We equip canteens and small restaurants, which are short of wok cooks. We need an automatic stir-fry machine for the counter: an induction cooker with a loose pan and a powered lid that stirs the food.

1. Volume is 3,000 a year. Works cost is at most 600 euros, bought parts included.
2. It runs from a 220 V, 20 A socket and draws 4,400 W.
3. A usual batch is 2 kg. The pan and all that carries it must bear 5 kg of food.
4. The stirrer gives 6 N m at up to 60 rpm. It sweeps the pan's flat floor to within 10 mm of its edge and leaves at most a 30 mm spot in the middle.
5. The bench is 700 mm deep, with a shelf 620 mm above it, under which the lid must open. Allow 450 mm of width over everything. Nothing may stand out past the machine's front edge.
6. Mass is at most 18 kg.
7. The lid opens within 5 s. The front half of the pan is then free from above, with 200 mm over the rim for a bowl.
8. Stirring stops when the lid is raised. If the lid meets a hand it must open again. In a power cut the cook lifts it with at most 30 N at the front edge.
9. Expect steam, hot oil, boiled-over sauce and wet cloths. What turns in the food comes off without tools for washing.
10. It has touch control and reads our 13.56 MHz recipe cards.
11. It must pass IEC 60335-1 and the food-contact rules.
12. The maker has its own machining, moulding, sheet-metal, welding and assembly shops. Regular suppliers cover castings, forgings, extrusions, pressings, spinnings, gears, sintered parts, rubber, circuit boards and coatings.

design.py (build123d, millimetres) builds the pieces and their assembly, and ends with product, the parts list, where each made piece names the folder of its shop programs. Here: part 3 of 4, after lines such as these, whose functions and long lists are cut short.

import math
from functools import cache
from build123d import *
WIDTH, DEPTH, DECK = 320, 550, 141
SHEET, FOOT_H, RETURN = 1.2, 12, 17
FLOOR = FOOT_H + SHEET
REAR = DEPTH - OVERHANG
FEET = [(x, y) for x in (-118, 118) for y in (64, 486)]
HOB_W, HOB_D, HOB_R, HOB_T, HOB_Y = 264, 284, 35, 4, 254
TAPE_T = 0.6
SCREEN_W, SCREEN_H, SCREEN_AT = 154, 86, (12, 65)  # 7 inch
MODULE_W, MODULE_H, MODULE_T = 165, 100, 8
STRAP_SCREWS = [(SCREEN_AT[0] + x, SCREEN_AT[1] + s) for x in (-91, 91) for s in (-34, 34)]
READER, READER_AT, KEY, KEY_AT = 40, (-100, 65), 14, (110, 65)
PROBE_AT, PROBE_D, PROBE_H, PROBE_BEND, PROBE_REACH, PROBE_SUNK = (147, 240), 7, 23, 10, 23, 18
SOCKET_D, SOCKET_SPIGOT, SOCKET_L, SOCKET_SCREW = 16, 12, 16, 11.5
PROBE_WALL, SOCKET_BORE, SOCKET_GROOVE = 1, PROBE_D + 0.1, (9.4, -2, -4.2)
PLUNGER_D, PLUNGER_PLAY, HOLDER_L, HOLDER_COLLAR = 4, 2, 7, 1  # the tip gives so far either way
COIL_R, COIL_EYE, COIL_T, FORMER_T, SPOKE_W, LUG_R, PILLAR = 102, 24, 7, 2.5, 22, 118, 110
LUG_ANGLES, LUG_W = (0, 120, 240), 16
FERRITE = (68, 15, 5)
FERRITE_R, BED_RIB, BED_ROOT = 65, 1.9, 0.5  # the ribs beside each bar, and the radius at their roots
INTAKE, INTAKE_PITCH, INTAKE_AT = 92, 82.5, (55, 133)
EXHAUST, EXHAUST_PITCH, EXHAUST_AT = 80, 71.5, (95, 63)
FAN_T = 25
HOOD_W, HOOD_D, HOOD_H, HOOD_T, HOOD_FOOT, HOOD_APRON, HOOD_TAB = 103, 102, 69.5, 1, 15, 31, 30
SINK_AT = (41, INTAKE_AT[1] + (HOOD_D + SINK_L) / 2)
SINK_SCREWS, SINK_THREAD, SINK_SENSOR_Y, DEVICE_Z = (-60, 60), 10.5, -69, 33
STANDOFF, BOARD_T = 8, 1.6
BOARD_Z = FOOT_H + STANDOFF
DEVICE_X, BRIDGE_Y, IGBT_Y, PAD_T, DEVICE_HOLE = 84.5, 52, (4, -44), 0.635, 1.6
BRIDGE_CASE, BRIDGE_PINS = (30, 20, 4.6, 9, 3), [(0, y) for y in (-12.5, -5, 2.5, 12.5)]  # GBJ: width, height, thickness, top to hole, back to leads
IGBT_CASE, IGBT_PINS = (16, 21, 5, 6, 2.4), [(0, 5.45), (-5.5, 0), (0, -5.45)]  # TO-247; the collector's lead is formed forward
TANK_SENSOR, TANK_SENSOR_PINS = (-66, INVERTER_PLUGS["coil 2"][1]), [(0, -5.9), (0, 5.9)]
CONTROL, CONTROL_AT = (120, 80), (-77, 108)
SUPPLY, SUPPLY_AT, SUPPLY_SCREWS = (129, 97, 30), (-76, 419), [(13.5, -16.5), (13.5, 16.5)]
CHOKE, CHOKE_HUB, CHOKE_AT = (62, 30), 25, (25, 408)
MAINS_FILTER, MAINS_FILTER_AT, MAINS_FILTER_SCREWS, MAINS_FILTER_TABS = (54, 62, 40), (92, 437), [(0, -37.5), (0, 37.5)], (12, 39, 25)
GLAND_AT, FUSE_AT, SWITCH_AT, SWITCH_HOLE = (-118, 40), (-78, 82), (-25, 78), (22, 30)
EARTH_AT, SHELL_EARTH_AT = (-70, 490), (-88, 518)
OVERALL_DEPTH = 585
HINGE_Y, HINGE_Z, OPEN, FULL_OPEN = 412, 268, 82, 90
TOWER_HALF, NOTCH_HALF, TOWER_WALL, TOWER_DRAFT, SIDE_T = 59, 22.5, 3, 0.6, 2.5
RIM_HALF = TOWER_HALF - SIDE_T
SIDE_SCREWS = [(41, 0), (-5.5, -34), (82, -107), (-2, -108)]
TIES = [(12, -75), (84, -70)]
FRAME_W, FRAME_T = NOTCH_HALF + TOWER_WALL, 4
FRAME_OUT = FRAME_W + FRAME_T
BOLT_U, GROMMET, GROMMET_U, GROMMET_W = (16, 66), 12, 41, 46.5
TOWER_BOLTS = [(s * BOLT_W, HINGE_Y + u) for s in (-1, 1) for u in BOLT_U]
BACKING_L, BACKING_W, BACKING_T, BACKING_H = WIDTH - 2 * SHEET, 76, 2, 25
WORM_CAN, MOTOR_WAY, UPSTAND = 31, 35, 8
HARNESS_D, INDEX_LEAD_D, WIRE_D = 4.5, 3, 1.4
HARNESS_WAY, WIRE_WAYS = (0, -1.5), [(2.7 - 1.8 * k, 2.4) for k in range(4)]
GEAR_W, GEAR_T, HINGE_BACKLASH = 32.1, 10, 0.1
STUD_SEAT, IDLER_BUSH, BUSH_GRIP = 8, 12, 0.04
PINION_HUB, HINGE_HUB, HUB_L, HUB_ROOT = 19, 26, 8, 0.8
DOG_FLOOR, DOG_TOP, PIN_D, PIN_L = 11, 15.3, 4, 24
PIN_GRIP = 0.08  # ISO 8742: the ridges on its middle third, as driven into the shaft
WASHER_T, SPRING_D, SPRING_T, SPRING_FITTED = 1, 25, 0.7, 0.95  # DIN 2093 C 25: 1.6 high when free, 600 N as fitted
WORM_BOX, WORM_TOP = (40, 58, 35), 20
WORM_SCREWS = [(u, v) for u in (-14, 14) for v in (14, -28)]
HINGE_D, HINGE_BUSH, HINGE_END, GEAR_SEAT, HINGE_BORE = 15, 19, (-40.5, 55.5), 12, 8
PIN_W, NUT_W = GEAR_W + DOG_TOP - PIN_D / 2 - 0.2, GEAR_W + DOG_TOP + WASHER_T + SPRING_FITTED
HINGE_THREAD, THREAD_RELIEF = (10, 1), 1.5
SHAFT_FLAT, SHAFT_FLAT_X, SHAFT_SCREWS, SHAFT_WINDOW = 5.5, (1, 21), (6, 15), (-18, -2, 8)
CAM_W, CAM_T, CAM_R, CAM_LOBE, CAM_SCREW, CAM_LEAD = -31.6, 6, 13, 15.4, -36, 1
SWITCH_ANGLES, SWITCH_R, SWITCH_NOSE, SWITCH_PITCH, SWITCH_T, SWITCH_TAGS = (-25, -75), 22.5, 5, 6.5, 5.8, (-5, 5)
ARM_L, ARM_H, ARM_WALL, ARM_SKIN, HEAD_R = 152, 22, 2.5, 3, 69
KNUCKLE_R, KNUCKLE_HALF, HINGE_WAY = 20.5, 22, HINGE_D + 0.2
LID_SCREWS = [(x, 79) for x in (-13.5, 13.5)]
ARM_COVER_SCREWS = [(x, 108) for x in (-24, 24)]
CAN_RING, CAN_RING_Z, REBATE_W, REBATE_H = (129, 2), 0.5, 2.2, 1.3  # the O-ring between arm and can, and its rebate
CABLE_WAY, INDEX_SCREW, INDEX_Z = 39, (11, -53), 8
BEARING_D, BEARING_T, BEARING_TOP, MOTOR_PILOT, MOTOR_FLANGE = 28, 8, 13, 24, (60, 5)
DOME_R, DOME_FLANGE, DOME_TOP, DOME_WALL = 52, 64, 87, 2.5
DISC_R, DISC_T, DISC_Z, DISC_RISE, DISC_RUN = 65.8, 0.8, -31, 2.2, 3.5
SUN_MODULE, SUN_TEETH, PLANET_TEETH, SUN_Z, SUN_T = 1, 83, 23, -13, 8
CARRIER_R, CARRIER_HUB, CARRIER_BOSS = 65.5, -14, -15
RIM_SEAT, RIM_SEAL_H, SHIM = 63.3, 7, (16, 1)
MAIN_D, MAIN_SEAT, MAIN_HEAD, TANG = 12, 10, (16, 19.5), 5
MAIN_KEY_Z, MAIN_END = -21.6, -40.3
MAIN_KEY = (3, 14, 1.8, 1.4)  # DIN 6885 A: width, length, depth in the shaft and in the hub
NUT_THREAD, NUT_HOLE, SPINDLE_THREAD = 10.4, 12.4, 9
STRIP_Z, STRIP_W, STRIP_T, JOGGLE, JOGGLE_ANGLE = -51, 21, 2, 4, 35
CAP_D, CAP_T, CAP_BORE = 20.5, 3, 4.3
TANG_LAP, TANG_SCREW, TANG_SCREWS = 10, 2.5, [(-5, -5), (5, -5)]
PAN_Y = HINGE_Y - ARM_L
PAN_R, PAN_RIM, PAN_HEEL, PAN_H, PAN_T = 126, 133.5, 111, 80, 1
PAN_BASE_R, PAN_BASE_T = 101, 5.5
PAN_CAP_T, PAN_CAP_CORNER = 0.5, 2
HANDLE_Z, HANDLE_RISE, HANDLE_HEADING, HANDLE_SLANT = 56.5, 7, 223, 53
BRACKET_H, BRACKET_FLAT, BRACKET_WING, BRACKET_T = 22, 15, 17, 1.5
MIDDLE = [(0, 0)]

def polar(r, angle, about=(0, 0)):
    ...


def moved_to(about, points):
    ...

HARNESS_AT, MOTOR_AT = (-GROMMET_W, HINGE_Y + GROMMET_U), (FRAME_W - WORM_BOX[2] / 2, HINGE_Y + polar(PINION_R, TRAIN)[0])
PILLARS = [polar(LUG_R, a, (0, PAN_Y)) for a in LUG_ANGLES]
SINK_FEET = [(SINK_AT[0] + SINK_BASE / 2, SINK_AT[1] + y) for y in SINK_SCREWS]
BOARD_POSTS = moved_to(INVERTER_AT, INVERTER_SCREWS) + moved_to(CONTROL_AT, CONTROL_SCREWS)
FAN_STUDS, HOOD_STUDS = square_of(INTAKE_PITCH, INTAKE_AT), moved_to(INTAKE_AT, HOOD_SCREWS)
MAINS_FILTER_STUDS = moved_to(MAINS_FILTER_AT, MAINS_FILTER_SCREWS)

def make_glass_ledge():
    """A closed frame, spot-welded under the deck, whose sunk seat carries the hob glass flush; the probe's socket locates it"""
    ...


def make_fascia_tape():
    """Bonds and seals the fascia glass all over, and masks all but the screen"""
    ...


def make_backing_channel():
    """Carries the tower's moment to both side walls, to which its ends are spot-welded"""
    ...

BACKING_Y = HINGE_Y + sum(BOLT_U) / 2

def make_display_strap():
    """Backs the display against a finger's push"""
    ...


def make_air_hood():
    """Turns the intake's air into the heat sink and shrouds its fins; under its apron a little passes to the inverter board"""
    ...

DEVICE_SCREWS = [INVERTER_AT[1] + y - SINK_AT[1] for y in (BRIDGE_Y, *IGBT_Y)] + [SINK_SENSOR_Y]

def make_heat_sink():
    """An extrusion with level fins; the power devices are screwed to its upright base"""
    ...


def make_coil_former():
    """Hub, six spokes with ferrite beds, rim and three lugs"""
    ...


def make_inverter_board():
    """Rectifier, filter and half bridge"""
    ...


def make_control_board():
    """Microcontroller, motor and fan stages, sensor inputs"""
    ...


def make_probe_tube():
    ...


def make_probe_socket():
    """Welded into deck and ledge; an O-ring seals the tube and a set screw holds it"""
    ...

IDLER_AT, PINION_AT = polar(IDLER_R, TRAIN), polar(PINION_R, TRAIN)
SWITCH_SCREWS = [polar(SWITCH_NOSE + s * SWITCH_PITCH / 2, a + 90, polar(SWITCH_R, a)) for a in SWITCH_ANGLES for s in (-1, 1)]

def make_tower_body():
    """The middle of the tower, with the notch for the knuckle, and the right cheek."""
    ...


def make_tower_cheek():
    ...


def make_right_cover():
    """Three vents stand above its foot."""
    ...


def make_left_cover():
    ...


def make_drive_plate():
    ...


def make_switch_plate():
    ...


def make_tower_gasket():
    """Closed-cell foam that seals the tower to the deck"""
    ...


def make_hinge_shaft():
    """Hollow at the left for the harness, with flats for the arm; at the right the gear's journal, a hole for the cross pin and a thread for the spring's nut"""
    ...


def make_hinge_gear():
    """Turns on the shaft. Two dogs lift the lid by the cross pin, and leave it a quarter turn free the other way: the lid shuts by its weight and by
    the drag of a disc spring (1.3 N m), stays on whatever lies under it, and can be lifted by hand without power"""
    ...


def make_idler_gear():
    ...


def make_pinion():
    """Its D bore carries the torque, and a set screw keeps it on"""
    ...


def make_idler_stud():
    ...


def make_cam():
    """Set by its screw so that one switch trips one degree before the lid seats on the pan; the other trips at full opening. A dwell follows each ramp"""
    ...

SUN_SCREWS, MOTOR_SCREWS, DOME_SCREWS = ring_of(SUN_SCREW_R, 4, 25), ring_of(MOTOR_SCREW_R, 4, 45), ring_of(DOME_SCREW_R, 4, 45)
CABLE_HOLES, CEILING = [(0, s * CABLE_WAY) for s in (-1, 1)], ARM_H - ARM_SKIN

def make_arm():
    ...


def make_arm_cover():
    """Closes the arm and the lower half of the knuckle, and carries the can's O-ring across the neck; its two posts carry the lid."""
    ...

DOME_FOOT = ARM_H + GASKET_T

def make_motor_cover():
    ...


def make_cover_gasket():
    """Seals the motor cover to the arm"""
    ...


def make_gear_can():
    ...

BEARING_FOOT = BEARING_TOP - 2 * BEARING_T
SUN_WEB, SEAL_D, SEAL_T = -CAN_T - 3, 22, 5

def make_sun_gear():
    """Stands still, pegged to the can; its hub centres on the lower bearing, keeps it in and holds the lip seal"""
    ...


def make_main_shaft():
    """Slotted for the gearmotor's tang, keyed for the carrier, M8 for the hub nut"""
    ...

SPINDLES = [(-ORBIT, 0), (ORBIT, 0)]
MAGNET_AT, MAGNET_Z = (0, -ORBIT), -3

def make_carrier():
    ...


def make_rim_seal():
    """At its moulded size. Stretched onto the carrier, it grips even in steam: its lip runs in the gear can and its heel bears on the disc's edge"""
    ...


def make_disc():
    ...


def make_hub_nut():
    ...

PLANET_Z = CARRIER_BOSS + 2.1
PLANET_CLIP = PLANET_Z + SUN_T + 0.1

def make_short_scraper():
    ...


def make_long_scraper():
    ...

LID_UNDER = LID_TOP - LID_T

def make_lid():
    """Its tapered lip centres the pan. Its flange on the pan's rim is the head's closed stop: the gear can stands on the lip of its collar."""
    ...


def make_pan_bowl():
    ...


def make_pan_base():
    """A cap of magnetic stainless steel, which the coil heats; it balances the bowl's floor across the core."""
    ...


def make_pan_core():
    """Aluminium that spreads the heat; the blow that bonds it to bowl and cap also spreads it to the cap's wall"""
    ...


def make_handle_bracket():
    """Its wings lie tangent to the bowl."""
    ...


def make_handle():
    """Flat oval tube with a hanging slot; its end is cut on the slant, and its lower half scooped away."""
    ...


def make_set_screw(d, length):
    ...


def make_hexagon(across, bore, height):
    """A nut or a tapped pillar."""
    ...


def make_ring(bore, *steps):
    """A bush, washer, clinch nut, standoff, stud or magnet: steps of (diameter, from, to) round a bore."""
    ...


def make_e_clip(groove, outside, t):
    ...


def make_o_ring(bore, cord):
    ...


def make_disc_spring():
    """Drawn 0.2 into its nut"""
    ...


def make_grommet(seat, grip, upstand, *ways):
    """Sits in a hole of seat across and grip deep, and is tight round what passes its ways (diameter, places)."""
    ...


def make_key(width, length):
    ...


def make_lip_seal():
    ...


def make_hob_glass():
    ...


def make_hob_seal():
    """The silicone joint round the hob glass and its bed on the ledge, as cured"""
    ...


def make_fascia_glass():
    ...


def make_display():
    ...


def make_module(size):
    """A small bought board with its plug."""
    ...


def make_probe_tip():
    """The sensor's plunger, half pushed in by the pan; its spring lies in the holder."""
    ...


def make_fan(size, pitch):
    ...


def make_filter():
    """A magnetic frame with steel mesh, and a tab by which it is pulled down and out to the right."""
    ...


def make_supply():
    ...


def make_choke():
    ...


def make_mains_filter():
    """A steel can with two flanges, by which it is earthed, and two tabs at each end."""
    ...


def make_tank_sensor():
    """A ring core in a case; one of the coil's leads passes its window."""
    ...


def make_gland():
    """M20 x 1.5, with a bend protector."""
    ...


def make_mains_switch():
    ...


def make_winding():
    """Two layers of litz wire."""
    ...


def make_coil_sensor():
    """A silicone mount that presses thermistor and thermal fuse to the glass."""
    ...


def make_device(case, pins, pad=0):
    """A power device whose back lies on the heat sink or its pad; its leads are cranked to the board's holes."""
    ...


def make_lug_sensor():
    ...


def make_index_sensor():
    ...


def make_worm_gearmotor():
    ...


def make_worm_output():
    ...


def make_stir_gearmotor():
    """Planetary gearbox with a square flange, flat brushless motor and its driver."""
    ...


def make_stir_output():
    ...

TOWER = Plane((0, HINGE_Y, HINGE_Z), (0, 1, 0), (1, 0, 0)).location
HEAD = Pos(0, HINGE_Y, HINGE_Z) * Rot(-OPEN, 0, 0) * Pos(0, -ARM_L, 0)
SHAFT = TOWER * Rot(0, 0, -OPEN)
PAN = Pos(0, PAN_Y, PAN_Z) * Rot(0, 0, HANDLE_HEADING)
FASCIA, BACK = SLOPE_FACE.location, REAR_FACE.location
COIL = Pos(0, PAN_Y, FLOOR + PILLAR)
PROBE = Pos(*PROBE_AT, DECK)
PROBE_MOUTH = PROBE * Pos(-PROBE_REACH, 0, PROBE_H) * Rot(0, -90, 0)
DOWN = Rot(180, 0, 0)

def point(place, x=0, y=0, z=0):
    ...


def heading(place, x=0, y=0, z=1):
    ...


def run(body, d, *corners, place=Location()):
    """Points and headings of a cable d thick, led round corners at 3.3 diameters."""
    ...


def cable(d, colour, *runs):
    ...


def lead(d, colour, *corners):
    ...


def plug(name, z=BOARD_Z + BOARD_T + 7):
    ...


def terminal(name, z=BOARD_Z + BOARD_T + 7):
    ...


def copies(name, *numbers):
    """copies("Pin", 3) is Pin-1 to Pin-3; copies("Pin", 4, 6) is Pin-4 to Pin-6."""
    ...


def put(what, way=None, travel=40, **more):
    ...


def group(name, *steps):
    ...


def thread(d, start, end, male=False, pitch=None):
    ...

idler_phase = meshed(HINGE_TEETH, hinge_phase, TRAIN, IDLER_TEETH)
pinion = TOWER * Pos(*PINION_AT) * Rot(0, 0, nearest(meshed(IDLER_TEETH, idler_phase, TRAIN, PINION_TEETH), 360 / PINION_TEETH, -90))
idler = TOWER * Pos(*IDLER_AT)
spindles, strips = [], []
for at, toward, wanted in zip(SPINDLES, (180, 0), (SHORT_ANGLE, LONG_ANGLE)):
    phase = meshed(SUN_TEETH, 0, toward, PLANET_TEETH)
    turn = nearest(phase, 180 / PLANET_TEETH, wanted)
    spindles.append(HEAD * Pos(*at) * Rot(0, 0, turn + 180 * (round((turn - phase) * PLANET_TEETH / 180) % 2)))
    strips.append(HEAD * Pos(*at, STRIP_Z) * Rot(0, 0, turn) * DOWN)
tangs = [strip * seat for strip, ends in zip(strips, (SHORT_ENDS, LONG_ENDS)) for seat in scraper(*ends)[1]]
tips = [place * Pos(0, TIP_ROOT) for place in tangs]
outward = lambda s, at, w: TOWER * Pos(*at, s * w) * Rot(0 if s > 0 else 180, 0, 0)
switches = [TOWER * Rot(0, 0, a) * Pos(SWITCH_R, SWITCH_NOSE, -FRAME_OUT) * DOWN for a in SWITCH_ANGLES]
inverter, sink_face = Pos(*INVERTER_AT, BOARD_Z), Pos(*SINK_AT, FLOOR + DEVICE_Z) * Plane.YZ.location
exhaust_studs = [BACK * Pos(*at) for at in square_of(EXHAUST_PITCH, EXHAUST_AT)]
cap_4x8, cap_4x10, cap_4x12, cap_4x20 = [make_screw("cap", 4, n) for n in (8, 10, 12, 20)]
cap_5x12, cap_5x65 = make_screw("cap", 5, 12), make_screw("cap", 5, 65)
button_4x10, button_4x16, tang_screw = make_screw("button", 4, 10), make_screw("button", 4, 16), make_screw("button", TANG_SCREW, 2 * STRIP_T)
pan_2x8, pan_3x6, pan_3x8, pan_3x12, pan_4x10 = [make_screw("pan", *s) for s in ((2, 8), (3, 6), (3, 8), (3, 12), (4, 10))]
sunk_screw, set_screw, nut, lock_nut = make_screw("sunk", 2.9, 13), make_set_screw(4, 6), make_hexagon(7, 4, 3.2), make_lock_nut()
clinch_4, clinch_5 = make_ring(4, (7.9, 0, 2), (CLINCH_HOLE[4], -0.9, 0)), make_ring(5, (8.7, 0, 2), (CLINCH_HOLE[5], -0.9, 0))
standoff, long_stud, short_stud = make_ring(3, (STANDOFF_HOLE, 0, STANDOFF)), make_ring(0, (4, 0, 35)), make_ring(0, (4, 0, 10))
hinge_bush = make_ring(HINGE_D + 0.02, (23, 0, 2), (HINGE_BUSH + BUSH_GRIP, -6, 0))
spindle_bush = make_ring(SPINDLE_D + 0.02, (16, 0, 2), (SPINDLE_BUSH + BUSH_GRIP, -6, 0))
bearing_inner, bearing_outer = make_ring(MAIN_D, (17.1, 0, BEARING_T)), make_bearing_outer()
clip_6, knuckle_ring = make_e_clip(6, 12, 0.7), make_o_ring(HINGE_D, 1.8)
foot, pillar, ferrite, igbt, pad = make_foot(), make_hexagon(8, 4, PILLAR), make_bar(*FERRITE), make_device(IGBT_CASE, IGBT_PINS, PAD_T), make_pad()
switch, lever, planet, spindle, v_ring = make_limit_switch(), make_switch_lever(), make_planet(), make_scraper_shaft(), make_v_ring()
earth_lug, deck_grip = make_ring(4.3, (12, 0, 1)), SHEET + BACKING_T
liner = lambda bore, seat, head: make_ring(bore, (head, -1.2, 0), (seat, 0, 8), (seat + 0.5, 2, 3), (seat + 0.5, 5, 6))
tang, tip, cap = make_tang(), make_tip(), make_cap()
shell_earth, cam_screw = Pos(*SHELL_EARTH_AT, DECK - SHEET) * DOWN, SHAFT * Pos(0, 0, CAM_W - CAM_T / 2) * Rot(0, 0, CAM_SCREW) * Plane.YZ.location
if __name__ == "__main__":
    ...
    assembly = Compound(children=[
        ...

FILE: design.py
        *[Pos(*at, FOOT_H) * foot for at in FEET],  # Foot
        *[Pos(*at, FOOT_H - 5) * DOWN * cap_4x10 for at in FEET],  # Screw M4x10
        *[Pos(*at, FOOT_H) * DOWN * cap_4x10 for at in SINK_FEET],  # Screw M4x10
        Pos(0, HOB_Y, DECK - SHEET) * make_glass_ledge(),  # Glass ledge-1
        Pos(0, HOB_Y, DECK) * make_hob_seal(),  # Hob seal-1
        Pos(0, HOB_Y, DECK) * make_hob_glass(),  # Hob glass-1
        FASCIA * make_fascia_tape(),  # Fascia tape-1
        FASCIA * Pos(0, 0, TAPE_T) * make_fascia_glass(),  # Fascia glass-1
        FASCIA * Pos(*SCREEN_AT) * make_display(),  # Display-1
        FASCIA * Pos(*READER_AT) * make_module(READER),  # Card reader-1
        FASCIA * Pos(*KEY_AT) * make_module(KEY),  # Power key-1
        FASCIA * Pos(*SCREEN_AT, -MODULE_T - HOOD_T) * make_display_strap(),  # Display strap-1
        *[FASCIA * Pos(*at) * DOWN * standoff for at in STRAP_SCREWS],  # Standoff
        *[Pos(*at, FOOT_H) * standoff for at in BOARD_POSTS],  # Standoff
        *[FASCIA * Pos(*at, -MODULE_T - HOOD_T) * DOWN * pan_3x6 for at in STRAP_SCREWS],  # Screw M3x6
        *[Pos(*at, BOARD_Z + BOARD_T) * pan_3x6 for at in BOARD_POSTS],  # Screw M3x6
        *[Pos(*at, FOOT_H) * DOWN * pan_3x6 for at in moved_to(SUPPLY_AT, SUPPLY_SCREWS)],  # Screw M3x6
        PROBE * make_probe_socket(),  # Probe socket-1
        PROBE * make_probe_tube(),  # Probe tube-1
        PROBE_MOUTH * make_ring(PLUNGER_D + 0.06, (PROBE_D, 0, HOLDER_COLLAR), (PROBE_D - 2 * PROBE_WALL - 0.1, -HOLDER_L, 0)),  # Probe holder-1
        PROBE_MOUTH * make_probe_tip(),  # Probe tip-1
        PROBE * Pos(0, 0, -PROBE_SUNK) * liner(3, PROBE_D - 2 * PROBE_WALL, PROBE_D),  # Probe liner-1
        PROBE * Pos(0, 0, SOCKET_GROOVE[2] + 0.75) * make_o_ring(PROBE_D, 1.5),  # Probe O-ring-1
        PROBE * Pos(-PROBE_D / 2 - 6, 0, -SOCKET_SCREW) * Rot(0, -90, 0) * set_screw,  # Set screw-1
        *[Pos(*at, FOOT_H) * long_stud for at in FAN_STUDS],  # Stud M4x35
        *[place * long_stud for place in exhaust_studs],  # Stud M4x35
        Pos(*CHOKE_AT, FOOT_H) * long_stud,  # Stud M4x35-9
        *[Pos(*at, FOOT_H) * short_stud for at in HOOD_STUDS + MAINS_FILTER_STUDS + [EARTH_AT]],  # Stud M4x10
        *[Pos(*at, FLOOR + FAN_T) * lock_nut for at in FAN_STUDS],  # Lock nut M4
        *[place * Pos(0, 0, SHEET + FAN_T) * lock_nut for place in exhaust_studs],  # Lock nut M4
        *[Pos(*at, FLOOR + HOOD_T) * lock_nut for at in HOOD_STUDS + MAINS_FILTER_STUDS],  # Lock nut M4
        Pos(*CHOKE_AT, FLOOR + CHOKE_HUB) * lock_nut,  # Lock nut M4-14
        shell_earth * short_stud,  # Weld stud-1
        *[place * earth_lug for place in (Pos(*EARTH_AT, FLOOR), shell_earth)],  # Earth lug
        *[place * Pos(0, 0, 1) * nut for place in (Pos(*EARTH_AT, FLOOR), shell_earth)],  # Nut M4
        Pos(*INTAKE_AT, FLOOR) * make_fan(INTAKE, INTAKE_PITCH),  # Intake fan-1
        BACK * Pos(*EXHAUST_AT, SHEET) * make_fan(EXHAUST, EXHAUST_PITCH),  # Exhaust fan-1
        Pos(*INTAKE_AT, FOOT_H) * make_filter(),  # Grease filter-1
        Pos(*INTAKE_AT, FLOOR) * make_air_hood(),  # Air hood-1
        Pos(*SUPPLY_AT, FLOOR) * make_supply(),  # Power supply-1
        Pos(*MAINS_FILTER_AT, FLOOR) * make_mains_filter(),  # Mains filter-1
        Pos(*CHOKE_AT, FLOOR) * make_choke(),  # Link choke-1
        BACK * Pos(*GLAND_AT) * DOWN * make_gland(),  # Cord gland-1
        BACK * Pos(*GLAND_AT, SHEET) * make_hexagon(26, 20, 6),  # Gland nut-1
        BACK * Pos(*FUSE_AT) * make_ring(0, (19, -10, 0), (15, 0, 14), (11, 14, 38)),  # Fuse holder-1
        BACK * Pos(*FUSE_AT, SHEET) * make_hexagon(19, 15, 4),  # Fuse holder nut-1
        BACK * Pos(*SWITCH_AT) * DOWN * make_mains_switch(),  # Mains switch-1
        Pos(*CONTROL_AT, BOARD_Z) * make_control_board(),  # Control board-1
        inverter * make_inverter_board(),  # Inverter board-1
        inverter * Pos(DEVICE_X, BRIDGE_Y) * make_device(BRIDGE_CASE, BRIDGE_PINS),  # Bridge rectifier-1
        *[inverter * Pos(DEVICE_X, y) * igbt for y in IGBT_Y],  # IGBT
        inverter * Pos(*TANK_SENSOR, BOARD_T) * make_tank_sensor(),  # Current transformer-1
        Pos(*SINK_AT, FLOOR) * make_heat_sink(),  # Heat sink-1
        *[sink_face * Pos(y, 0, -PAD_T) * pad for y in DEVICE_SCREWS[1:3]],  # Insulating pad
        sink_face * Pos(DEVICE_SCREWS[0], 0, -BRIDGE_CASE[2]) * DOWN * pan_3x12,  # Screw M3x12-1
        *[sink_face * Pos(y, 0, -PAD_T - IGBT_CASE[2]) * DOWN * pan_3x12 for y in DEVICE_SCREWS[1:3]],  # Screw M3x12
        sink_face * Pos(SINK_SENSOR_Y, 0) * Rot(0, 180, 0) * make_lug_sensor(),  # Sink thermistor-1
        sink_face * Pos(SINK_SENSOR_Y, 0, -0.8) * DOWN * pan_3x8,  # Screw M3x8-1
        *[Pos(*at, FLOOR) * pillar for at in PILLARS],  # Pillar
        COIL * make_coil_former(),  # Coil former-1
        *[Pos(*at, FLOOR + PILLAR + FORMER_T) * pan_4x10 for at in PILLARS],  # Pan screw M4x10
        COIL * Pos(0, 0, FORMER_T) * make_winding(),  # Coil winding-1
        COIL * Pos(0, 0, FORMER_T + COIL_T) * make_ring(30, (2 * COIL_R + 4, 0, 0.5)),  # Mica sheet-1
        *[COIL * Rot(0, 0, LUG_ANGLES[0] + 60 * k) * Pos(FERRITE_R, 0, -FERRITE[2]) * ferrite for k in range(6)],  # Ferrite bar
        COIL * Pos(0, 0, FORMER_T) * make_coil_sensor(),  # Coil sensor-1

        Pos(0, BACKING_Y, DECK - SHEET) * make_backing_channel(),  # Backing channel-1
        *[Pos(*at, DECK - SHEET - BACKING_T) * DOWN * cap_5x12 for at in TOWER_BOLTS],  # Screw M5x12
        *[Pos(*at, DECK + FRAME_T) * clinch_5 for at in TOWER_BOLTS],  # Clinch nut M5
        *[outward(1, at, FRAME_OUT) * clinch_5 for at in TIES],  # Clinch nut M5
        *[outward(-1, at, FRAME_OUT) * cap_5x65 for at in TIES],  # Tie bolt
        Pos(0, HINGE_Y, DECK) * Rot(0, 0, 90) * make_tower_gasket(),  # Tower gasket-1
        Pos(*HARNESS_AT, DECK) * make_grommet(GROMMET, deck_grip, UPSTAND, (HARNESS_D, [HARNESS_WAY]), (WIRE_D, WIRE_WAYS)),  # Deck grommet-1
        Pos(*MOTOR_AT, DECK) * make_grommet(MOTOR_WAY, deck_grip, UPSTAND, (WORM_CAN - 0.5, MIDDLE)),  # Motor grommet-1
        TOWER * make_tower_body(),  # Tower body-1
        TOWER * make_tower_cheek(),  # Tower cheek-1
        TOWER * Pos(0, 0, RIM_HALF) * make_right_cover(),  # Right cover-1
        TOWER * Pos(0, 0, -RIM_HALF) * make_left_cover(),  # Left cover-1
        *[outward(s, at, TOWER_HALF - 0.15) * sunk_screw for s in (1, -1) for at in SIDE_SCREWS],  # Cover screw
        TOWER * make_drive_plate(),  # Drive plate-1
        TOWER * make_switch_plate(),  # Switch plate-1
        *[outward(s, (0, 0), FRAME_OUT) * hinge_bush for s in (1, -1)],  # Hinge bush
        *[outward(s, (0, 0), KNUCKLE_HALF + 0.75) * knuckle_ring for s in (1, -1)],  # Knuckle O-ring
        TOWER * Pos(*PINION_AT, FRAME_W) * make_worm_gearmotor(),  # Hinge motor-1
        pinion * Pos(0, 0, FRAME_W) * make_worm_output(),  # Hinge motor shaft-1
        *[outward(1, at, FRAME_OUT) * button_4x10 for at in moved_to(PINION_AT, WORM_SCREWS)],  # Button screw M4x10
        pinion * Pos(0, 0, GEAR_W) * make_pinion(),  # Pinion-1
        pinion * Pos(0, 3 + 6, GEAR_W + GEAR_T + HUB_L / 2) * Rot(-90, 0, 0) * set_screw,  # Set screw-2
        idler * make_idler_stud(),  # Idler stud-1
        idler * Pos(0, 0, GEAR_W) * Rot(0, 0, idler_phase) * make_idler_gear(),  # Idler gear-1
        idler * Pos(0, 0, GEAR_W) * make_ring(10.02, (IDLER_BUSH + BUSH_GRIP, 0, GEAR_T)),  # Idler bush-1
        idler * Pos(0, 0, GEAR_W + GEAR_T + 0.1) * Rot(0, 0, 90) * make_e_clip(8, 16, 1),  # E-clip 8-1
        *[place * switch for place in switches],  # Limit switch
        *[place * lever for place in switches],  # Switch lever
        *[outward(-1, at, FRAME_OUT + SWITCH_T) * pan_2x8 for at in SWITCH_SCREWS],  # Screw M2x8
        SHAFT * make_hinge_shaft(),  # Hinge shaft-1
        SHAFT * Pos(0, 0, GEAR_W) * Rot(0, 0, 90) * make_hinge_gear(),  # Hinge gear-1

        SHAFT * Pos(0, -PIN_L / 2, PIN_W) * Plane.ZX.location * make_ring(0, (PIN_D, 0, PIN_L), (PIN_D + PIN_GRIP, PIN_L / 3, 2 * PIN_L / 3)),  # Hinge pin-1
        SHAFT * Pos(0, 0, GEAR_W + DOG_TOP) * make_ring(GEAR_SEAT + 0.05, (HINGE_HUB, 0, WASHER_T)),  # Thrust washer-1
        SHAFT * Pos(0, 0, NUT_W - SPRING_FITTED) * make_disc_spring(),  # Disc spring-1
        SHAFT * Pos(0, 0, NUT_W) * make_hexagon(16, HINGE_THREAD[0], 5),  # Hinge nut-1
        SHAFT * Pos(0, 0, CAM_W - CAM_T) * make_cam(),  # Cam-1
        cam_screw * Pos(0, 0, HINGE_D / 2 - 0.02 + 5) * make_set_screw(3, 5),  # Cam screw-1
        TOWER * Pos(0, 0, CAM_W - CAM_T - 1.3) * Rot(0, 0, 135) * make_e_clip(12, 23, 1.3),  # E-clip 12-1
        SHAFT * Pos(0, 0, HINGE_END[0]) * liner(HARNESS_D, HINGE_BORE, 11),  # Shaft liner-1

        HEAD * make_arm(),  # Arm-1
        HEAD * Pos(*CABLE_HOLES[1], ARM_H) * make_grommet(GROMMET, ARM_SKIN, 2, (HARNESS_D, MIDDLE)),  # Grommet-1
        HEAD * Pos(*CABLE_HOLES[0], ARM_H) * make_grommet(GROMMET, ARM_SKIN, 2, (INDEX_LEAD_D, MIDDLE)),  # Sensor grommet-1
        *[HEAD * Pos(x, ARM_L, -SHAFT_FLAT) * DOWN * cap_4x20 for x in SHAFT_SCREWS],  # Screw M4x20
        HEAD * make_arm_cover(),  # Arm cover-1
        *[HEAD * Pos(*at) * DOWN * pan_3x8 for at in ARM_COVER_SCREWS],  # Screw M3x8
        HEAD * Pos(*INDEX_SCREW, INDEX_Z - 4) * DOWN * pan_3x8,  # Screw M3x8-4
        HEAD * Pos(*INDEX_SCREW, INDEX_Z) * make_index_sensor(),  # Index sensor-1
        HEAD * Pos(0, 0, ARM_H) * make_stir_gearmotor(),  # Stir motor-1
        HEAD * Pos(0, 0, ARM_H) * make_stir_output(),  # Stir motor shaft-1
        *[HEAD * Pos(*at, ARM_H + MOTOR_FLANGE[1]) * cap_4x12 for at in MOTOR_SCREWS],  # Screw M4x12
        HEAD * Pos(0, 0, ARM_H) * make_cover_gasket(),  # Cover gasket-1
        HEAD * make_motor_cover(),  # Motor cover-1
        *[HEAD * Pos(*at, DOME_FOOT + DOME_WALL) * pan_4x10 for at in DOME_SCREWS],  # Pan screw M4x10
        *[HEAD * Pos(0, 0, BEARING_FOOT + k * BEARING_T) * bearing_outer for k in (1, 0)],  # Bearing outer ring
        *[HEAD * Pos(0, 0, BEARING_FOOT + k * BEARING_T) * bearing_inner for k in (1, 0)],  # Bearing inner ring
        HEAD * Pos(0, 0, CAN_RING_Z) * make_o_ring(*CAN_RING),  # Can O-ring-1
        HEAD * make_gear_can(),  # Gear can-1
        HEAD * make_sun_gear(),  # Sun gear-1
        *[HEAD * Pos(*at, SUN_WEB) * DOWN * cap_4x12 for at in SUN_SCREWS],  # Screw M4x12
        HEAD * Pos(0, 0, SUN_Z + 1) * make_lip_seal(),  # Lip seal-1
        HEAD * make_lid(),  # Lid-1
        *[HEAD * Pos(*at, LID_UNDER) * DOWN * button_4x16 for at in LID_SCREWS],  # Lid screw
        HEAD * make_main_shaft(),  # Main shaft-1
        HEAD * Pos(0, 0, BEARING_FOOT - 1.1) * make_e_clip(9, 18.5, 1.1),  # E-clip 9-1
        HEAD * Pos(0, 0, CARRIER_HUB) * make_ring(MAIN_SEAT + 0.05, (SHIM[0], 0, SHIM[1])),  # Shim-1
        HEAD * Pos(MAIN_SEAT / 2 - MAIN_KEY[2], 0, MAIN_KEY_Z) * Rot(0, 90, 0) * make_key(*MAIN_KEY[:2]),  # Carrier key-1
        HEAD * make_carrier(),  # Carrier-1
        HEAD * Pos(0, 0, DISC_Z) * make_rim_seal(),  # Rim seal-1
        HEAD * Pos(*MAGNET_AT, MAGNET_Z - 3) * make_ring(0, (6, 0, 3)),  # Index magnet-1
        *[HEAD * Pos(*at, CARRIER_BOSS) * spindle_bush for at in SPINDLES],  # Scraper bush
        *[HEAD * Pos(*at, DISC_Z) * DOWN * spindle_bush for at in SPINDLES],  # Scraper bush
        HEAD * Pos(0, 0, DISC_Z) * make_disc(),  # Disc-1
        HEAD * Pos(0, 0, DISC_Z - DISC_T) * DOWN * make_hub_nut(),  # Hub nut-1
        *[place * spindle for place in spindles],  # Scraper shaft
        *[place * Pos(0, 0, PLANET_Z) * planet for place in spindles],  # Planet
        *[place * Pos(0, 0, PLANET_CLIP) * Rot(0, 0, 90) * clip_6 for place in spindles],  # E-clip 6
        *[place * Pos(0, 0, DISC_Z - DISC_T) * v_ring for place in spindles],  # V-ring
        strips[0] * make_short_scraper(),  # Short scraper-1
        strips[1] * make_long_scraper(),  # Long scraper-1
        *[place * Pos(0, 0, STRIP_T) * cap for place in strips],  # Cap
        *[place * Pos(0, 0, STRIP_T + CAP_T) * pan_4x10 for place in strips],  # Pan screw M4x10
        *[place * tang for place in tangs],  # Tang
        *[place * Pos(*at, STRIP_T) * tang_screw for place in tangs for at in TANG_SCREWS],  # Tang screw
        *[place * tip for place in tips],  # Tip

        PAN * make_pan_bowl(),  # Pan bowl-1
        PAN * Pos(0, 0, PAN_CAP_T - PAN_BASE_T) * make_pan_core(),  # Pan core-1
        PAN * Pos(0, 0, -PAN_BASE_T) * make_pan_base(),  # Pan base-1
        PAN * Pos(PAN_R, 0, HANDLE_Z) * Plane.YZ.location * make_handle_bracket(),  # Handle bracket-1
        PAN * Pos(PAN_R + BRACKET_T, 0, HANDLE_Z) * Rot(0, -HANDLE_RISE, 0) * make_handle(),  # Handle-1
    ])

    made = lambda name, material, finish, **more: (name, {"folder": name.lower().replace(" ", "_"), "material": material, "finish": finish, **more})
    unit = lambda name, what, finish, material, grams, **more: (name, {"bought": what, "finish": finish, "material": material, "grams": grams, **more})
    standard = lambda name, what, finish="stainless steel": (name, {"bought": what, "finish": finish})
    STAINLESS, BAR, GALVANISED, NYLON, BLACK = "stainless steel 304", "stainless steel 303", "galvanised steel DX51D", "PA6-GF30", "#101010 plastic"
    WORM_UNIT = "DC motor 24 V 20 W with worm gearbox 5840, 670:1, self-locking, 6.5 N m at 6 rpm, D shaft 8x23"
    STIR_UNIT = "brushless motor 24 V 50 W with driver, Hall sensors, thermistor and planetary gearbox 50:1, 6 N m at 60 rpm, flange 60"
    SWITCH_UNIT = "subminiature switch with leaf lever 30 V 1 A"
    PROBE_UNIT = "NTC 100k temperature sensor in a sprung stainless plunger, 4 mm travel, 1.5 N"
    pieces = dict([
        made("Chassis", "stainless steel 430", "stainless steel"), made("Shell", STAINLESS, "stainless steel"), made("Glass ledge", STAINLESS, "stainless steel"),
        made("Display strap", GALVANISED, "zinc steel"), made("Air hood", GALVANISED, "zinc steel"), made("Backing channel", STAINLESS, "stainless steel"),
        made("Fascia tape", "foam", "#0a0a0a rubber"),
        made("Probe socket", STAINLESS, "stainless steel", threads=[thread(4, (-SOCKET_D / 2, 0, -SOCKET_SCREW), (-PROBE_D / 2, 0, -SOCKET_SCREW))]),
        made("Probe tube", STAINLESS, "chrome"), made("Heat sink", "aluminium 6063-T6", "aluminium"), made("Coil former", "PBT-GF30 V0", BLACK),
        made("Control board", "FR4", "green plastic"), made("Inverter board", "FR4", "green plastic"),
        made("Tower gasket", "foam", "black rubber"), made("Tower body", NYLON, BLACK), made("Tower cheek", NYLON, BLACK),
        made("Right cover", NYLON, BLACK), made("Left cover", NYLON, BLACK), made("Drive plate", STAINLESS, "stainless steel"), made("Switch plate", STAINLESS, "stainless steel"),
        *[made(gear, "alloy steel 42CrMo4", "blackened steel") for gear in ("Pinion", "Idler gear", "Hinge gear")],
        made("Idler stud", STAINLESS, "stainless steel"), made("Cam", STAINLESS, "stainless steel"),
        made("Hinge shaft", BAR, "stainless steel", threads=[thread(HINGE_THREAD[0], (0, 0, NUT_W + THREAD_RELIEF), (0, 0, HINGE_END[1]), True, HINGE_THREAD[1])]),
        made("Arm", "aluminium A380", "#101010 paint"), made("Arm cover", NYLON, BLACK), made("Motor cover", NYLON, BLACK), made("Cover gasket", "silicone", "black rubber"),
        made("Gear can", STAINLESS, "chrome"), made("Sun gear", "PPS-GF40", "#5a4a38 plastic"), made("Lid", "PPSU", "#c49a48 clear"), made("Rim seal", "rubber FKM", "black rubber"),
        made("Main shaft", BAR, "stainless steel", threads=[thread(8, (0, 0, DISC_Z - 1), (0, 0, MAIN_END), True)]), made("Carrier", "aluminium A380", "aluminium"),
        made("Disc", STAINLESS, "stainless steel"), made("Hub nut", BAR, "stainless steel", threads=[thread(8, (0, 0, 0), (0, 0, NUT_THREAD))]),
        made("Scraper shaft", BAR, "stainless steel"), made("Planet", "sintered stainless steel", "stainless steel"),
        # the scrapers' strip and the tangs are quarter-hard, with a yield of 515 MPa, and are listed as plain 304
        made("Short scraper", STAINLESS, "stainless steel"), made("Long scraper", STAINLESS, "stainless steel"), made("Cap", "PPSU", "white plastic"),
        made("Tang", STAINLESS, "stainless steel"), made("Tip", "silicone", "#1c1c1c rubber"),
        made("Pan bowl", STAINLESS, "chrome", inside="#2c2c2e paint"), made("Pan core", "aluminium 1050-H14", "aluminium"), made("Pan base", "stainless steel 430", "stainless steel"),
        made("Handle bracket", STAINLESS, "chrome"), made("Handle", STAINLESS, "chrome"),

        standard("Clinch nut M4", "CLINCH M4"), standard("Clinch nut M5", "CLINCH M5"), standard("Standoff", "STANDOFF M3x8"), standard("Nut M4", "ISO4032 M4"),
        standard("Stud M4x35", "STUD M4x35"), standard("Stud M4x10", "STUD M4x10"), standard("Lock nut M4", "ISO10511 M4"), standard("Set screw", "ISO4026 M4x6"), standard("Cam screw", "ISO4026 M3x5"),
        unit("Weld stud", "weld stud ISO 13918 PT M4x10 A2", "stainless steel", STAINLESS, 1, threads=[thread(4, (0, 0, 0.6), (0, 0, 10), True)]),
        *[standard(f"Screw {size}", f"ISO4762 {size}") for size in ("M4x8", "M4x10", "M4x12", "M4x20", "M5x12")],
        *[standard(f"Screw {size}", f"ISO7045 {size}") for size in ("M2x8", "M3x6", "M3x8", "M3x12")],
        standard("Tie bolt", "ISO4762 M5x65"), standard("Pan screw M4x10", "ISO7045 M4x10"), standard("Button screw M4x10", "ISO7380 M4x10"), standard("Lid screw", "ISO7380 M4x16"),
        standard("Tang screw", "ISO7380 M2.5x4"), standard("Hinge nut", "ISO4035 M10x1", "zinc steel"),
        *[standard(f"E-clip {size}", f"DIN6799 {size}") for size in (6, 8, 9, 12)],
        standard("Probe O-ring", "ORING 7x1.5", "black rubber"), standard("Knuckle O-ring", "ORING 15x1.8", "black rubber"), standard("Index magnet", "MAGNET 6x3"),
        standard("Can O-ring", "ORING 129x2", "#8a2c1c rubber"),  # silicone, 50 Shore
        standard("Bearing outer ring", "BEARING 6001"), standard("Bearing inner ring", "BEARING 6001"),
        unit("Cover screw", "countersunk tapping screw ISO 7050 2.9x13 A2", "stainless steel", STAINLESS, 0.6, threads=[thread(2.9, (0, 0, -1.3), (0, 0, -13), True, -1.1)]),
        unit("Hinge pin", "centre-grooved pin ISO 8742 4x24", "steel", "steel", 2.4),
        unit("Thrust washer", "hardened thrust washer AS 1226, 12x26x1", "steel", "bearing steel 100Cr6", 3.3),
        unit("Disc spring", "disc spring DIN 2093 C 25, 25x12.2x0.7", "blackened steel", "spring steel", 2.1, flexible=True),
        unit("Carrier key", "parallel key DIN 6885 A 3x3x14 A4", "stainless steel", "stainless steel 316", 1), unit("Shim", "shim ring DIN 988 10x16x1 A2", "stainless steel", STAINLESS, 1),
        unit("Hinge bush", "flanged sintered bronze bush 15x19x8", "bronze", "sintered bronze", 9), unit("Idler bush", "wrapped bronze bush ISO 3547 10x12x10", "bronze", "phosphor bronze", 3),
        unit("Scraper bush", "flanged sintered bronze bush 8x12x8, food-grade oil", "bronze", "sintered bronze", 5),
        unit("Lip seal", "shaft seal 12x22x5 FKM with ribbed case", "black rubber", "rubber FKM", 3), unit("V-ring", "V-ring seal VS-14 FKM", "black rubber", "rubber FKM", 2),
        unit("Foot", "rubber foot 30x12 with steel washer", "black rubber", "rubber NBR", 10),
        unit("Grommet", "silicone grommet 4.5x12x3", "black rubber", "silicone", 1), unit("Sensor grommet", "silicone grommet 3x12x3", "black rubber", "silicone", 1),
        unit("Deck grommet", "silicone sleeve grommet 12x3 for five cables", "black rubber", "silicone", 1.6), unit("Motor grommet", "silicone sleeve grommet 30x35x3", "black rubber", "silicone", 4),
        unit("Shaft liner", "ribbed silicone cable bushing 8", "black rubber", "silicone", 0.4), unit("Probe liner", "ribbed silicone cable bushing 5", "black rubber", "silicone", 0.15),
        unit("Hob glass", "glass-ceramic hob plate 260x280x4", "#0a0a0a plastic", "glass", 720), unit("Fascia glass", "tempered smoked glass 280x118x3", "#14181c clear", "glass", 245),
        unit("Hob seal", "neutral silicone sealant for hobs, 250 C", "#0a0a0a rubber", "silicone", 23),
        unit("Display", "7 inch serial touch display with Wi-Fi, 5 V 3 W", "#0b1722 plastic", "glass", 260),
        unit("Card reader", "13.56 MHz card reader module 5 V", "green plastic", "FR4", 8), unit("Power key", "capacitive touch key module 5 V", "green plastic", "FR4", 2),
        unit("Probe holder", PROBE_UNIT, "chrome", STAINLESS, 0.5), unit("Probe tip", PROBE_UNIT, "chrome", STAINLESS, 2),
        unit("Sink thermistor", "NTC 10k ring lug temperature sensor", "steel", "copper", 2),
        unit("Coil sensor", "NTC 100k sensor with thermal fuse 216 C in a silicone mount", "white rubber", "silicone", 6),
        unit("Index sensor", "Hall switch 5 V in a flange case", BLACK, "PA6", 2), unit("Earth lug", "serrated earth terminal M4 with three tabs", "brass", "brass C260", 1),
        unit("Intake fan", "fan 92x25 24 V 4 W", BLACK, "PBT-GF30", 110), unit("Exhaust fan", "fan 80x25 24 V 3 W", BLACK, "PBT-GF30", 85),
        unit("Grease filter", "mesh fan filter 104x104 in a frame of magnet strip, with pull tab", "stainless steel", STAINLESS, 30),
        unit("Power supply", "enclosed power supply 230 V to 24 V 4.5 A 108 W", "aluminium", "aluminium 5052-H32", 340, threads=[thread(3, (*at, 0), (*at, 6)) for at in SUPPLY_SCREWS]),
        unit("Cord gland", "cable gland M20x1.5 with bend protector", BLACK, "PA6", 16, threads=[thread(20, (0, 0, 0), (0, 0, -9), True, 1.5)]),
        unit("Gland nut", "gland lock nut M20x1.5", BLACK, "PA6", 3, threads=[thread(20, (0, 0, 0), (0, 0, 6), pitch=1.5)]),
        unit("Fuse holder", "panel fuse holder 250 V 30 A with 25 A fuse 6.3x32", BLACK, "bakelite", 18, threads=[thread(15, (0, 0, 0), (0, 0, 14), True, 1)]),
        unit("Fuse holder nut", "panel nut M15x1", BLACK, "PA6", 2, threads=[thread(15, (0, 0, 0), (0, 0, 4), pitch=1)]),
        unit("Mains switch", "two-pole rocker switch 250 V 30 A", "#b01818 plastic", "PA6", 18),
        unit("Bridge rectifier", "bridge rectifier GBJ3510, 1000 V 35 A", BLACK, "bakelite", 7), unit("IGBT", "IGBT with diode, TO-247, 650 V 60 A", BLACK, "bakelite", 6),
        unit("Insulating pad", "alumina insulator 22x28x0.635 for TO-247, with thermal paste", "white plastic", "ceramic", 1.5),
        unit("Mains filter", "mains filter 250 V 30 A with common-mode choke, X and Y capacitors", "steel", "steel DC01", 200), unit("Link choke", "toroidal choke 300 uH 25 A, 62x30, with leads", "copper", "copper", 330),
        unit("Current transformer", "current transformer 1:1000 for 100 A at 20 to 200 kHz, window 9.5", BLACK, "ferrite", 16),
        unit("Pillar", "hexagon pillar M4x110, tapped at both ends", "aluminium", "aluminium 6061-T6", 13, threads=[thread(4, (0, 0, 0), (0, 0, 12)), thread(4, (0, 0, PILLAR), (0, 0, PILLAR - 12))]),
        unit("Coil winding", "litz wire induction coil, 14 turns, 50 A, 220 V 4400 W", "copper", "copper", 720), unit("Mica sheet", "mica disc 208x0.5", "#c9c2a8 plastic", "mica", 35),
        unit("Ferrite bar", "ferrite bar 68x15x5", "#303030 plastic", "ferrite", 25),
        unit("Hinge motor", WORM_UNIT, "steel", "zinc", 360, threads=[thread(4, (*at, 0), (*at, -8)) for at in WORM_SCREWS]), unit("Hinge motor shaft", WORM_UNIT, "steel", "steel C45", 20),
        unit("Stir motor", STIR_UNIT, "steel", "steel C45", 680), unit("Stir motor shaft", STIR_UNIT, "steel", "steel C45", 15),
        unit("Limit switch", SWITCH_UNIT, BLACK, "PBT-GF30", 1), unit("Switch lever", SWITCH_UNIT, "stainless steel", "stainless spring steel 301", 0.05, flexible=True),
    ])

    up, down, right, left, front, rear = [0, 0, 1], [0, 0, -1], [1, 0, 0], [-1, 0, 0], [0, -1, 0], [0, 1, 0]
    above, below = heading(HEAD), heading(HEAD, z=-1)
    outside, inside = heading(FASCIA), heading(FASCIA, z=-1)
    scrapers = ("Short scraper", "Long scraper")

    def scraper_group(k):
        steps = [put(f"{scrapers[k]}-1")]
        for n in (2 * k, 2 * k + 1):
            steps += [group(f"tip {n + 1}", put(f"Tang-{n + 1}"), put(f"Tip-{n + 1}", heading(tips[n], 0, 1, 0), 25)), put(f"@tip {n + 1}", heading(tips[n], 0, 1, 0), 25),
                      put(copies("Tang screw", 2 * n + 1, 2 * n + 2), heading(tips[n]), 8)]
        return group(scrapers[k], *steps)

    head_steps = [
        put("Arm-1"), put(["Grommet-1", "Sensor grommet-1"], above), put(["Bearing outer ring-1", "Bearing inner ring-1"], below), put(["Bearing outer ring-2", "Bearing inner ring-2"], below),
        put("Main shaft-1", above, 70), put("E-clip 9-1", left, 16),
        put(["Stir motor-1", "Stir motor shaft-1"], above), put(copies("Screw M4x12", 4), above), put("Index sensor-1", below), put("Screw M3x8-4", below),
        put("Hinge shaft-1", below), put(copies("Screw M4x20", 2), below), put("Arm cover-1", below), put(copies("Screw M3x8", 2, 3), below),
        put("Cover gasket-1", above, 70), put("Motor cover-1", above, 70), put(copies("Pan screw M4x10", 4, 7), above),
        put("Can O-ring-1", below, 50), put("Gear can-1", below, 50), put("Sun gear-1", below, 50), put(copies("Screw M4x12", 5, 8), below), put("Lip seal-1", below),
        put("Shim-1", below), put("Carrier key-1", right, 8),
        group("carrier", put("Carrier-1"), put("Rim seal-1", below), put("Index magnet-1", above), put(copies("Scraper bush", 2), above), put(copies("Scraper bush", 3, 4), below),
              put(copies("Scraper shaft", 2), below), put(copies("Planet", 2), above),
              *[put(f"E-clip 6-{k + 1}", heading(place, 0, -1, 0), 12) for k, place in enumerate(spindles)]),
        put("@carrier", below, 50), put("Disc-1", below), put("Hub nut-1", below), put(copies("V-ring", 2), below)]
    tower_steps = [
        *head_steps, put("Knuckle O-ring-1", right), put("Knuckle O-ring-2", left), put("Tower body-1", right, 90), put("Tower cheek-1", left),
        group("drive plate", put("Drive plate-1"), put("Idler stud-1", right), put(copies("Clinch nut M5", 3, 4), up, 10), put(copies("Clinch nut M5", 5, 6), right), put("Hinge bush-1", right),
              put(["Hinge motor-1", "Hinge motor shaft-1"], left), put(copies("Button screw M4x10", 4), right), put("Pinion-1", right), put("Set screw-2", heading(pinion, 0, 1, 0), 15),
              group("idler", put("Idler gear-1"), put("Idler bush-1", right)), put("@idler", right), put("E-clip 8-1", down, 11)),
        put("@drive plate", right, 80),
        group("switch plate", put("Switch plate-1"), put(copies("Clinch nut M5", 2), up, 10), put("Hinge bush-2", left),
              put(["Limit switch-1", "Switch lever-1"], left), put(["Limit switch-2", "Switch lever-2"], left), put(copies("Screw M2x8", 4), left)),
        put("@switch plate", left), put(copies("Tie bolt", 2), left, 75),
        put("Hinge gear-1", right), put("Hinge pin-1", path=[heading(SHAFT, 0, 19, 0), [40, 0, 0]]), put("Thrust washer-1", right), put("Disc spring-1", right), put("Hinge nut-1", right),
        group("cam", put("Cam-1"), put("Cam screw-1", heading(cam_screw), 12)), put("@cam", left), put("Shaft liner-1", left), put("E-clip 12-1", path=[heading(TOWER, 12, -12, 0), [-40, 0, 0]]),
        put("Right cover-1", right), put(copies("Cover screw", 4), right), put("Left cover-1", left), put(copies("Cover screw", 5, 8), left)]
    shell_steps = [
        put("Shell-1"), put("Glass ledge-1", path=[[0, 0, -40], [0, 470, 0]]), put("Backing channel-1", path=[[0, 0, -40], [0, 150, 0]]),
        put("Probe socket-1", path=[[0, 0, -20], [-30, 0, 0], [0, 0, -120]]), put(copies("Clinch nut M4", 7), up, 10), put(copies("Standoff", 4), outside, 15),
        put("Weld stud-1", down), put("Earth lug-2", down), put("Nut M4-2", down),
        put("Hob seal-1", in_place="poured"), put("Hob glass-1", up), put("Fascia tape-1", outside), put("Fascia glass-1", outside),
        put(["Display-1", "Card reader-1", "Power key-1"], inside, 20), put("Display strap-1", inside, 20), put(copies("Screw M3x6", 4), inside, 15),
        put("Probe O-ring-1", up), group("probe", put("Probe tube-1"), put(["Probe holder-1", "Probe tip-1"], left), put("Probe liner-1", down)), put("@probe", up), put("Set screw-1", left, 15),
        put(["Tower gasket-1", "Deck grommet-1", "Motor grommet-1"], up), group("tower", *tower_steps), put("@tower", up), put(copies("Screw M5x12", 4), down, 20)]
    order = [
        put("Chassis-1"), put(copies("Clinch nut M4", 8, 11), up), put([*copies("Standoff", 5, 14), *copies("Stud M4x35", 4), "Stud M4x35-9", *copies("Stud M4x10", 6)], down),
        put(copies("Stud M4x35", 5, 8), rear), put(copies("Foot", 4), down), put(copies("Screw M4x10", 4), down),
        put("Exhaust fan-1", front), put(copies("Lock nut M4", 5, 8), front), put(["Cord gland-1", "Fuse holder-1", "Mains switch-1"], rear, 50), put(["Gland nut-1", "Fuse holder nut-1"], front, 45),
        put(["Intake fan-1", "Earth lug-1", "Mains filter-1", "Link choke-1"], up), put([*copies("Lock nut M4", 4), *copies("Lock nut M4", 12, 14), "Nut M4-1"], up),
        put("Power supply-1", up), put(copies("Screw M3x6", 15, 16), down),
        group("inverter", put("Heat sink-1"), put(copies("Insulating pad", 2), left), put(["Bridge rectifier-1", *copies("IGBT", 2), "Sink thermistor-1"], left),
              put([*copies("Screw M3x12", 3), "Screw M3x8-1"], left), put("Inverter board-1", down), put("Current transformer-1", up)),
        put("@inverter", up, 70), put(copies("Screw M4x10", 5, 6), down), put("Control board-1", up), put(copies("Screw M3x6", 5, 14), up),
        put("Air hood-1", up, 75), put(copies("Lock nut M4", 9, 11), up), put(copies("Pillar", 3), up), put(copies("Screw M4x8", 8, 10), down),
        group("coil", put("Coil former-1"), put(copies("Ferrite bar", 6), down), put("Coil winding-1", up), put("Coil sensor-1", up), put("Mica sheet-1", up)),
        put("@coil", up), put(copies("Pan screw M4x10", 3), up),
        group("shell", *shell_steps), put("@shell", up, 140), put(copies("Screw M4x8", 7), down), put("Grease filter-1", path=[[0, 0, -5], [165, 0, 0]]),
        put("Lid-1", below, 70), put(copies("Lid screw", 2), below),
        scraper_group(0), put("@Short scraper", below), scraper_group(1), put("@Long scraper", below), put(copies("Cap", 2), below, 12), put(copies("Pan screw M4x10", 8, 9), below, 15),
        group("pan", put("Pan bowl-1"), put("Pan core-1", down), put("Pan base-1", down), put("Handle bracket-1", heading(PAN, 1, 0, 0)), put("Handle-1", heading(PAN, 1, 0, 0))),
        put("@pan", path=[[0, 0, 15], [0, -300, 0]])]

    # Supply rails:
    #   220 V 20 A: cord, gland, 25 A fuse in the live core, two-pole switch (it stops heat and drives), mains filter, inverter board; 2.5 mm2.
    #     Earth: a stud of its own on the chassis, and on to the shell's stud and the supply's case.
    #   310 V DC: bridge, choke on the chassis, link capacitors, half bridge of two IGBTs; pulse transformers drive the gates.
    #     Coil by two litz leads, one of them through the current transformer: 50 A at 28 kHz, 30 degrees behind the voltage; with the pan on it resonates at 23 kHz.
    #   24 V 4.5 A: enclosed supply, fed through a fuse on the inverter board, to the control board.  5 V 1 A and 15 V for the gate driver: regulators on the control board.
    # Loads and sensors, each by its own keyed plug on the control board, which fits no other socket (the two fans' are alike):
    #   stir motor, 2.5 A, limited to 4 A: 24 V on paired cores through a relay whose coil is fed by the closed switch, so that it stops when the lid is lifted; speed, direction and brake out;
    #     Hall pulses, its thermistor (the speed is cut back from 90 C) and the index sensor in.  An eleven-core harness runs through the hinge shaft, and gets its plug's housing after threading.
    #   hinge motor, 0.9 A, limited to 1.3 A upward and 0.45 A downward: H bridge; its worm is the brake.  Open and closed switches: two inputs; if the closed one stays open, the lid rises again.
    #     The two motors never run together.  One shunt measures their current, and either is reversed above its rated one.  Two fans: one low-side switch.
    #   display, card reader, power key: 5 V and serial lines.  Probe, coil and heat sink thermistors: analogue inputs; the coil's thermal fuse lies in the gate driver's supply.
    #   inverter: gate pulses out; mains voltage and the coil's current in, whose phase one comparator gives, while a second stops the gate driver at 125 A.
    # Every lead between chassis and shell is long enough for the shell to be lifted 200, where the plugs are reached.
    slope_point = lambda at, depth: tuple(point(FASCIA, *at, -depth))
    rear_point = lambda at, depth, dx=0, dz=0: (at[0] + dx, REAR - depth, at[1] + dz)
    supply_post = lambda k, z=FLOOR + 18: (SUPPLY_AT[0] - SUPPLY[0] / 2 + 7, SUPPLY_AT[1] + 38 - 9.5 * k, z)
    filter_tab = lambda side, end, more=0: (MAINS_FILTER_AT[0] + side * MAINS_FILTER_TABS[0], MAINS_FILTER_AT[1] + end * (MAINS_FILTER_TABS[1] + more), FLOOR + MAINS_FILTER_TABS[2])
    choke_end = lambda side, z=FLOOR + CHOKE[1]: (CHOKE_AT[0] + side * 14, CHOKE_AT[1] - 14, z)
    cord_end = lambda depth, dx, dz: rear_point(GLAND_AT, depth, dx, dz)
    earth = lambda dx, dy, z=FLOOR + 2: (EARTH_AT[0] + dx, EARTH_AT[1] + dy, z)
    coil_end = lambda r, angle, z: (*polar(r, angle, (0, PAN_Y)), z)
    service_loop = lambda x0, x1, y, z: [(x0, y, z), (x1, y, z), (x1, y + 24, z + 14)]
    coil_z, hinge_motor = FLOOR + PILLAR + FORMER_T, point(TOWER, PINION_AT[0], PINION_AT[1] + WORM_TOP - WORM_BOX[1] - 57, FRAME_W - WORM_BOX[2] / 2)
    sensor_y, lane, tank_lug = SINK_AT[1] + SINK_SENSOR_Y, -150, terminal("coil 2", BOARD_Z + BOARD_T + 9.5)
    display_plug, harness_at = (SCREEN_AT[0] - 49, SCREEN_AT[1]), moved_to(HARNESS_AT, [HARNESS_WAY])[0]

    def switch_lead(k, name, side):
        n, pin = 2 * k + side, Vector(2.5 * (side - 0.5), 0, 0)
        z, hole_at, y = 104 + 2 * n, moved_to(HARNESS_AT, WIRE_WAYS)[n], SWITCH_TAGS[side]
        return lead(WIRE_D, ("grey", "black")[side], pin + plug(name), pin + plug(name, z), (-128, 180, z), (-128, hole_at[1], z), (*hole_at, z), (*hole_at, DECK + 40),
                    point(switches[k], 20, y, 3), point(switches[k], 5, y, 3))

    cables = [
        lead(11, "black", (GLAND_AT[0] + 90, OVERALL_DEPTH + 130, 5.5), (GLAND_AT[0], OVERALL_DEPTH + 75, 5.5), cord_end(-75, 0, 0), cord_end(12, 0, 0)),
        lead(3.4, "brown", cord_end(12, -2, 2), cord_end(60, -2, 2), rear_point(FUSE_AT, 62), rear_point(FUSE_AT, 38)),
        lead(3.4, "brown", rear_point(FUSE_AT, 28, 5.5), rear_point(FUSE_AT, 28, 20), rear_point(FUSE_AT, 58, 22), rear_point(SWITCH_AT, 58, -6, 6), rear_point(SWITCH_AT, 29, -6, 6)),
        lead(3.4, "blue", cord_end(12, 2, 2), cord_end(48, 2, 2), (-60, REAR - 72, 62), rear_point(SWITCH_AT, 68, 6, 6), rear_point(SWITCH_AT, 29, 6, 6)),
        lead(3.4, "green", cord_end(12, 0, -2), cord_end(44, 0, -2), earth(-25, 0, FLOOR + 3), earth(-6, 0)),
        lead(3.4, "green", earth(6, 0), earth(75, 0), earth(115, -42, 58), earth(115, 25, 112), point(shell_earth, 45, 0, 2.3), point(shell_earth, 6, 0, 2)),
        lead(2.4, "green", earth(0, -5.5, FLOOR + 1), earth(0, -5.5, 55), supply_post(2, 55), supply_post(2)),
        lead(3.4, "brown", rear_point(SWITCH_AT, 29, -6, -6), rear_point(SWITCH_AT, 54, -6, -6), filter_tab(-1, 1, 20), filter_tab(-1, 1)),
        lead(3.4, "blue", rear_point(SWITCH_AT, 29, 6, -6), rear_point(SWITCH_AT, 46, 6, -6), filter_tab(1, 1, 25), filter_tab(1, 1)),
        lead(3.4, "brown", filter_tab(-1, -1), filter_tab(-1, -1, 16), (5, 378, 72), terminal("live", 72), terminal("live")),
        lead(3.4, "blue", filter_tab(1, -1), filter_tab(1, -1, 24), (-20, 378, 84), terminal("neutral", 84), terminal("neutral")),
        lead(3.4, "red", terminal("choke 1"), terminal("choke 1", 82), choke_end(-1, 82), choke_end(-1)),
        lead(3.4, "red", terminal("choke 2"), terminal("choke 2", 92), choke_end(1, 92), choke_end(1)),
        lead(2.2, "brown", terminal("aux"), terminal("aux", 62), supply_post(0, 62), supply_post(0)),
        lead(2.2, "blue", terminal("aux"), terminal("aux", 58), supply_post(1, 58), supply_post(1)),
        lead(4, "red", supply_post(5), supply_post(5, 52), (lane, 385, 52), (lane, 165, 52), plug("supply", 52), plug("supply")),
        lead(5, "white", terminal("coil 1"), terminal("coil 1", 66), coil_end(COIL_EYE + 7, 270, 98), coil_end(COIL_EYE + 7, 270, coil_z)),
        lead(5, "white", tank_lug, (lane + 8, *tank_lug[1:]), (lane + 8, 225, 85), coil_end(COIL_R - 7, 210, 92), coil_end(COIL_R - 7, 210, coil_z)),
        lead(4, "grey", plug("inverter"), plug("inverter", 62), terminal("control", 62), terminal("control")),
        lead(3, "white", plug("coil"), plug("coil", 104), (0, PAN_Y, 104), (0, PAN_Y, coil_z - FORMER_T - 2)),
        lead(2, "black", plug("sink"), plug("sink", 88), (SINK_AT[0] - 2, sensor_y, 88), (SINK_AT[0] - 2, sensor_y, FLOOR + DEVICE_Z + 14)),
        lead(3, "white", plug("probe"), plug("probe", 98), (140, 100, 98), (*PROBE_AT, 98), (*PROBE_AT, DECK + PROBE_H), point(PROBE_MOUTH, z=-HOLDER_L - PLUNGER_PLAY - 0.8)),
        lead(3, "black", plug("intake"), plug("intake", 92), (22, 196, 92), (22, 196, 30), (22, INTAKE_AT[1] + INTAKE / 2, 30)),
        lead(3, "black", plug("exhaust"), plug("exhaust", 70), (lane, 175, 70), (lane, 385, 70), (30, 385, 102), (30, REAR - 14, 95), (EXHAUST_AT[0] - EXHAUST / 2, REAR - 14, 95)),
        lead(3, "grey", plug("display"), plug("display", 52), *service_loop(plug("display")[0], 40, 32, 36), slope_point(display_plug, 40), slope_point(display_plug, MODULE_T + 9)),
        lead(2.5, "grey", plug("reader"), plug("reader", 50), *service_loop(plug("reader")[0], -5, 38, 28), slope_point(READER_AT, 34), slope_point(READER_AT, 8)),
        lead(2, "grey", plug("key"), plug("key", 48), *service_loop(plug("key")[0], 135, 24, 26), slope_point(KEY_AT, 24), slope_point(KEY_AT, 8)),
        lead(3.5, "black", plug("hinge"), plug("hinge", 78), (lane, 165, 78), (lane, 430, 78), (-70, hinge_motor[1], 100), (*hinge_motor[:2], 100), hinge_motor),
        *[switch_lead(k, name, side) for k, name in enumerate(("open", "closed")) for side in (0, 1)],
        cable(HARNESS_D, "black",
              run("base", HARNESS_D, plug("head"), plug("head", 98), (lane, 180, 98), (lane, harness_at[1], 98), (*harness_at, 98), (*harness_at, DECK + 40),
                  (-52, HINGE_Y + 22, HINGE_Z - 38), (-52, HINGE_Y, HINGE_Z), (-34, HINGE_Y, HINGE_Z)),
              run("arm", HARNESS_D, (-24, ARM_L, 0), (-4, ARM_L, 0), (-4, ARM_L - 26, 7), (0, CABLE_WAY, 5.5), (0, CABLE_WAY, ARM_H + 22), (0, 35, ARM_H + 36), place=HEAD)),
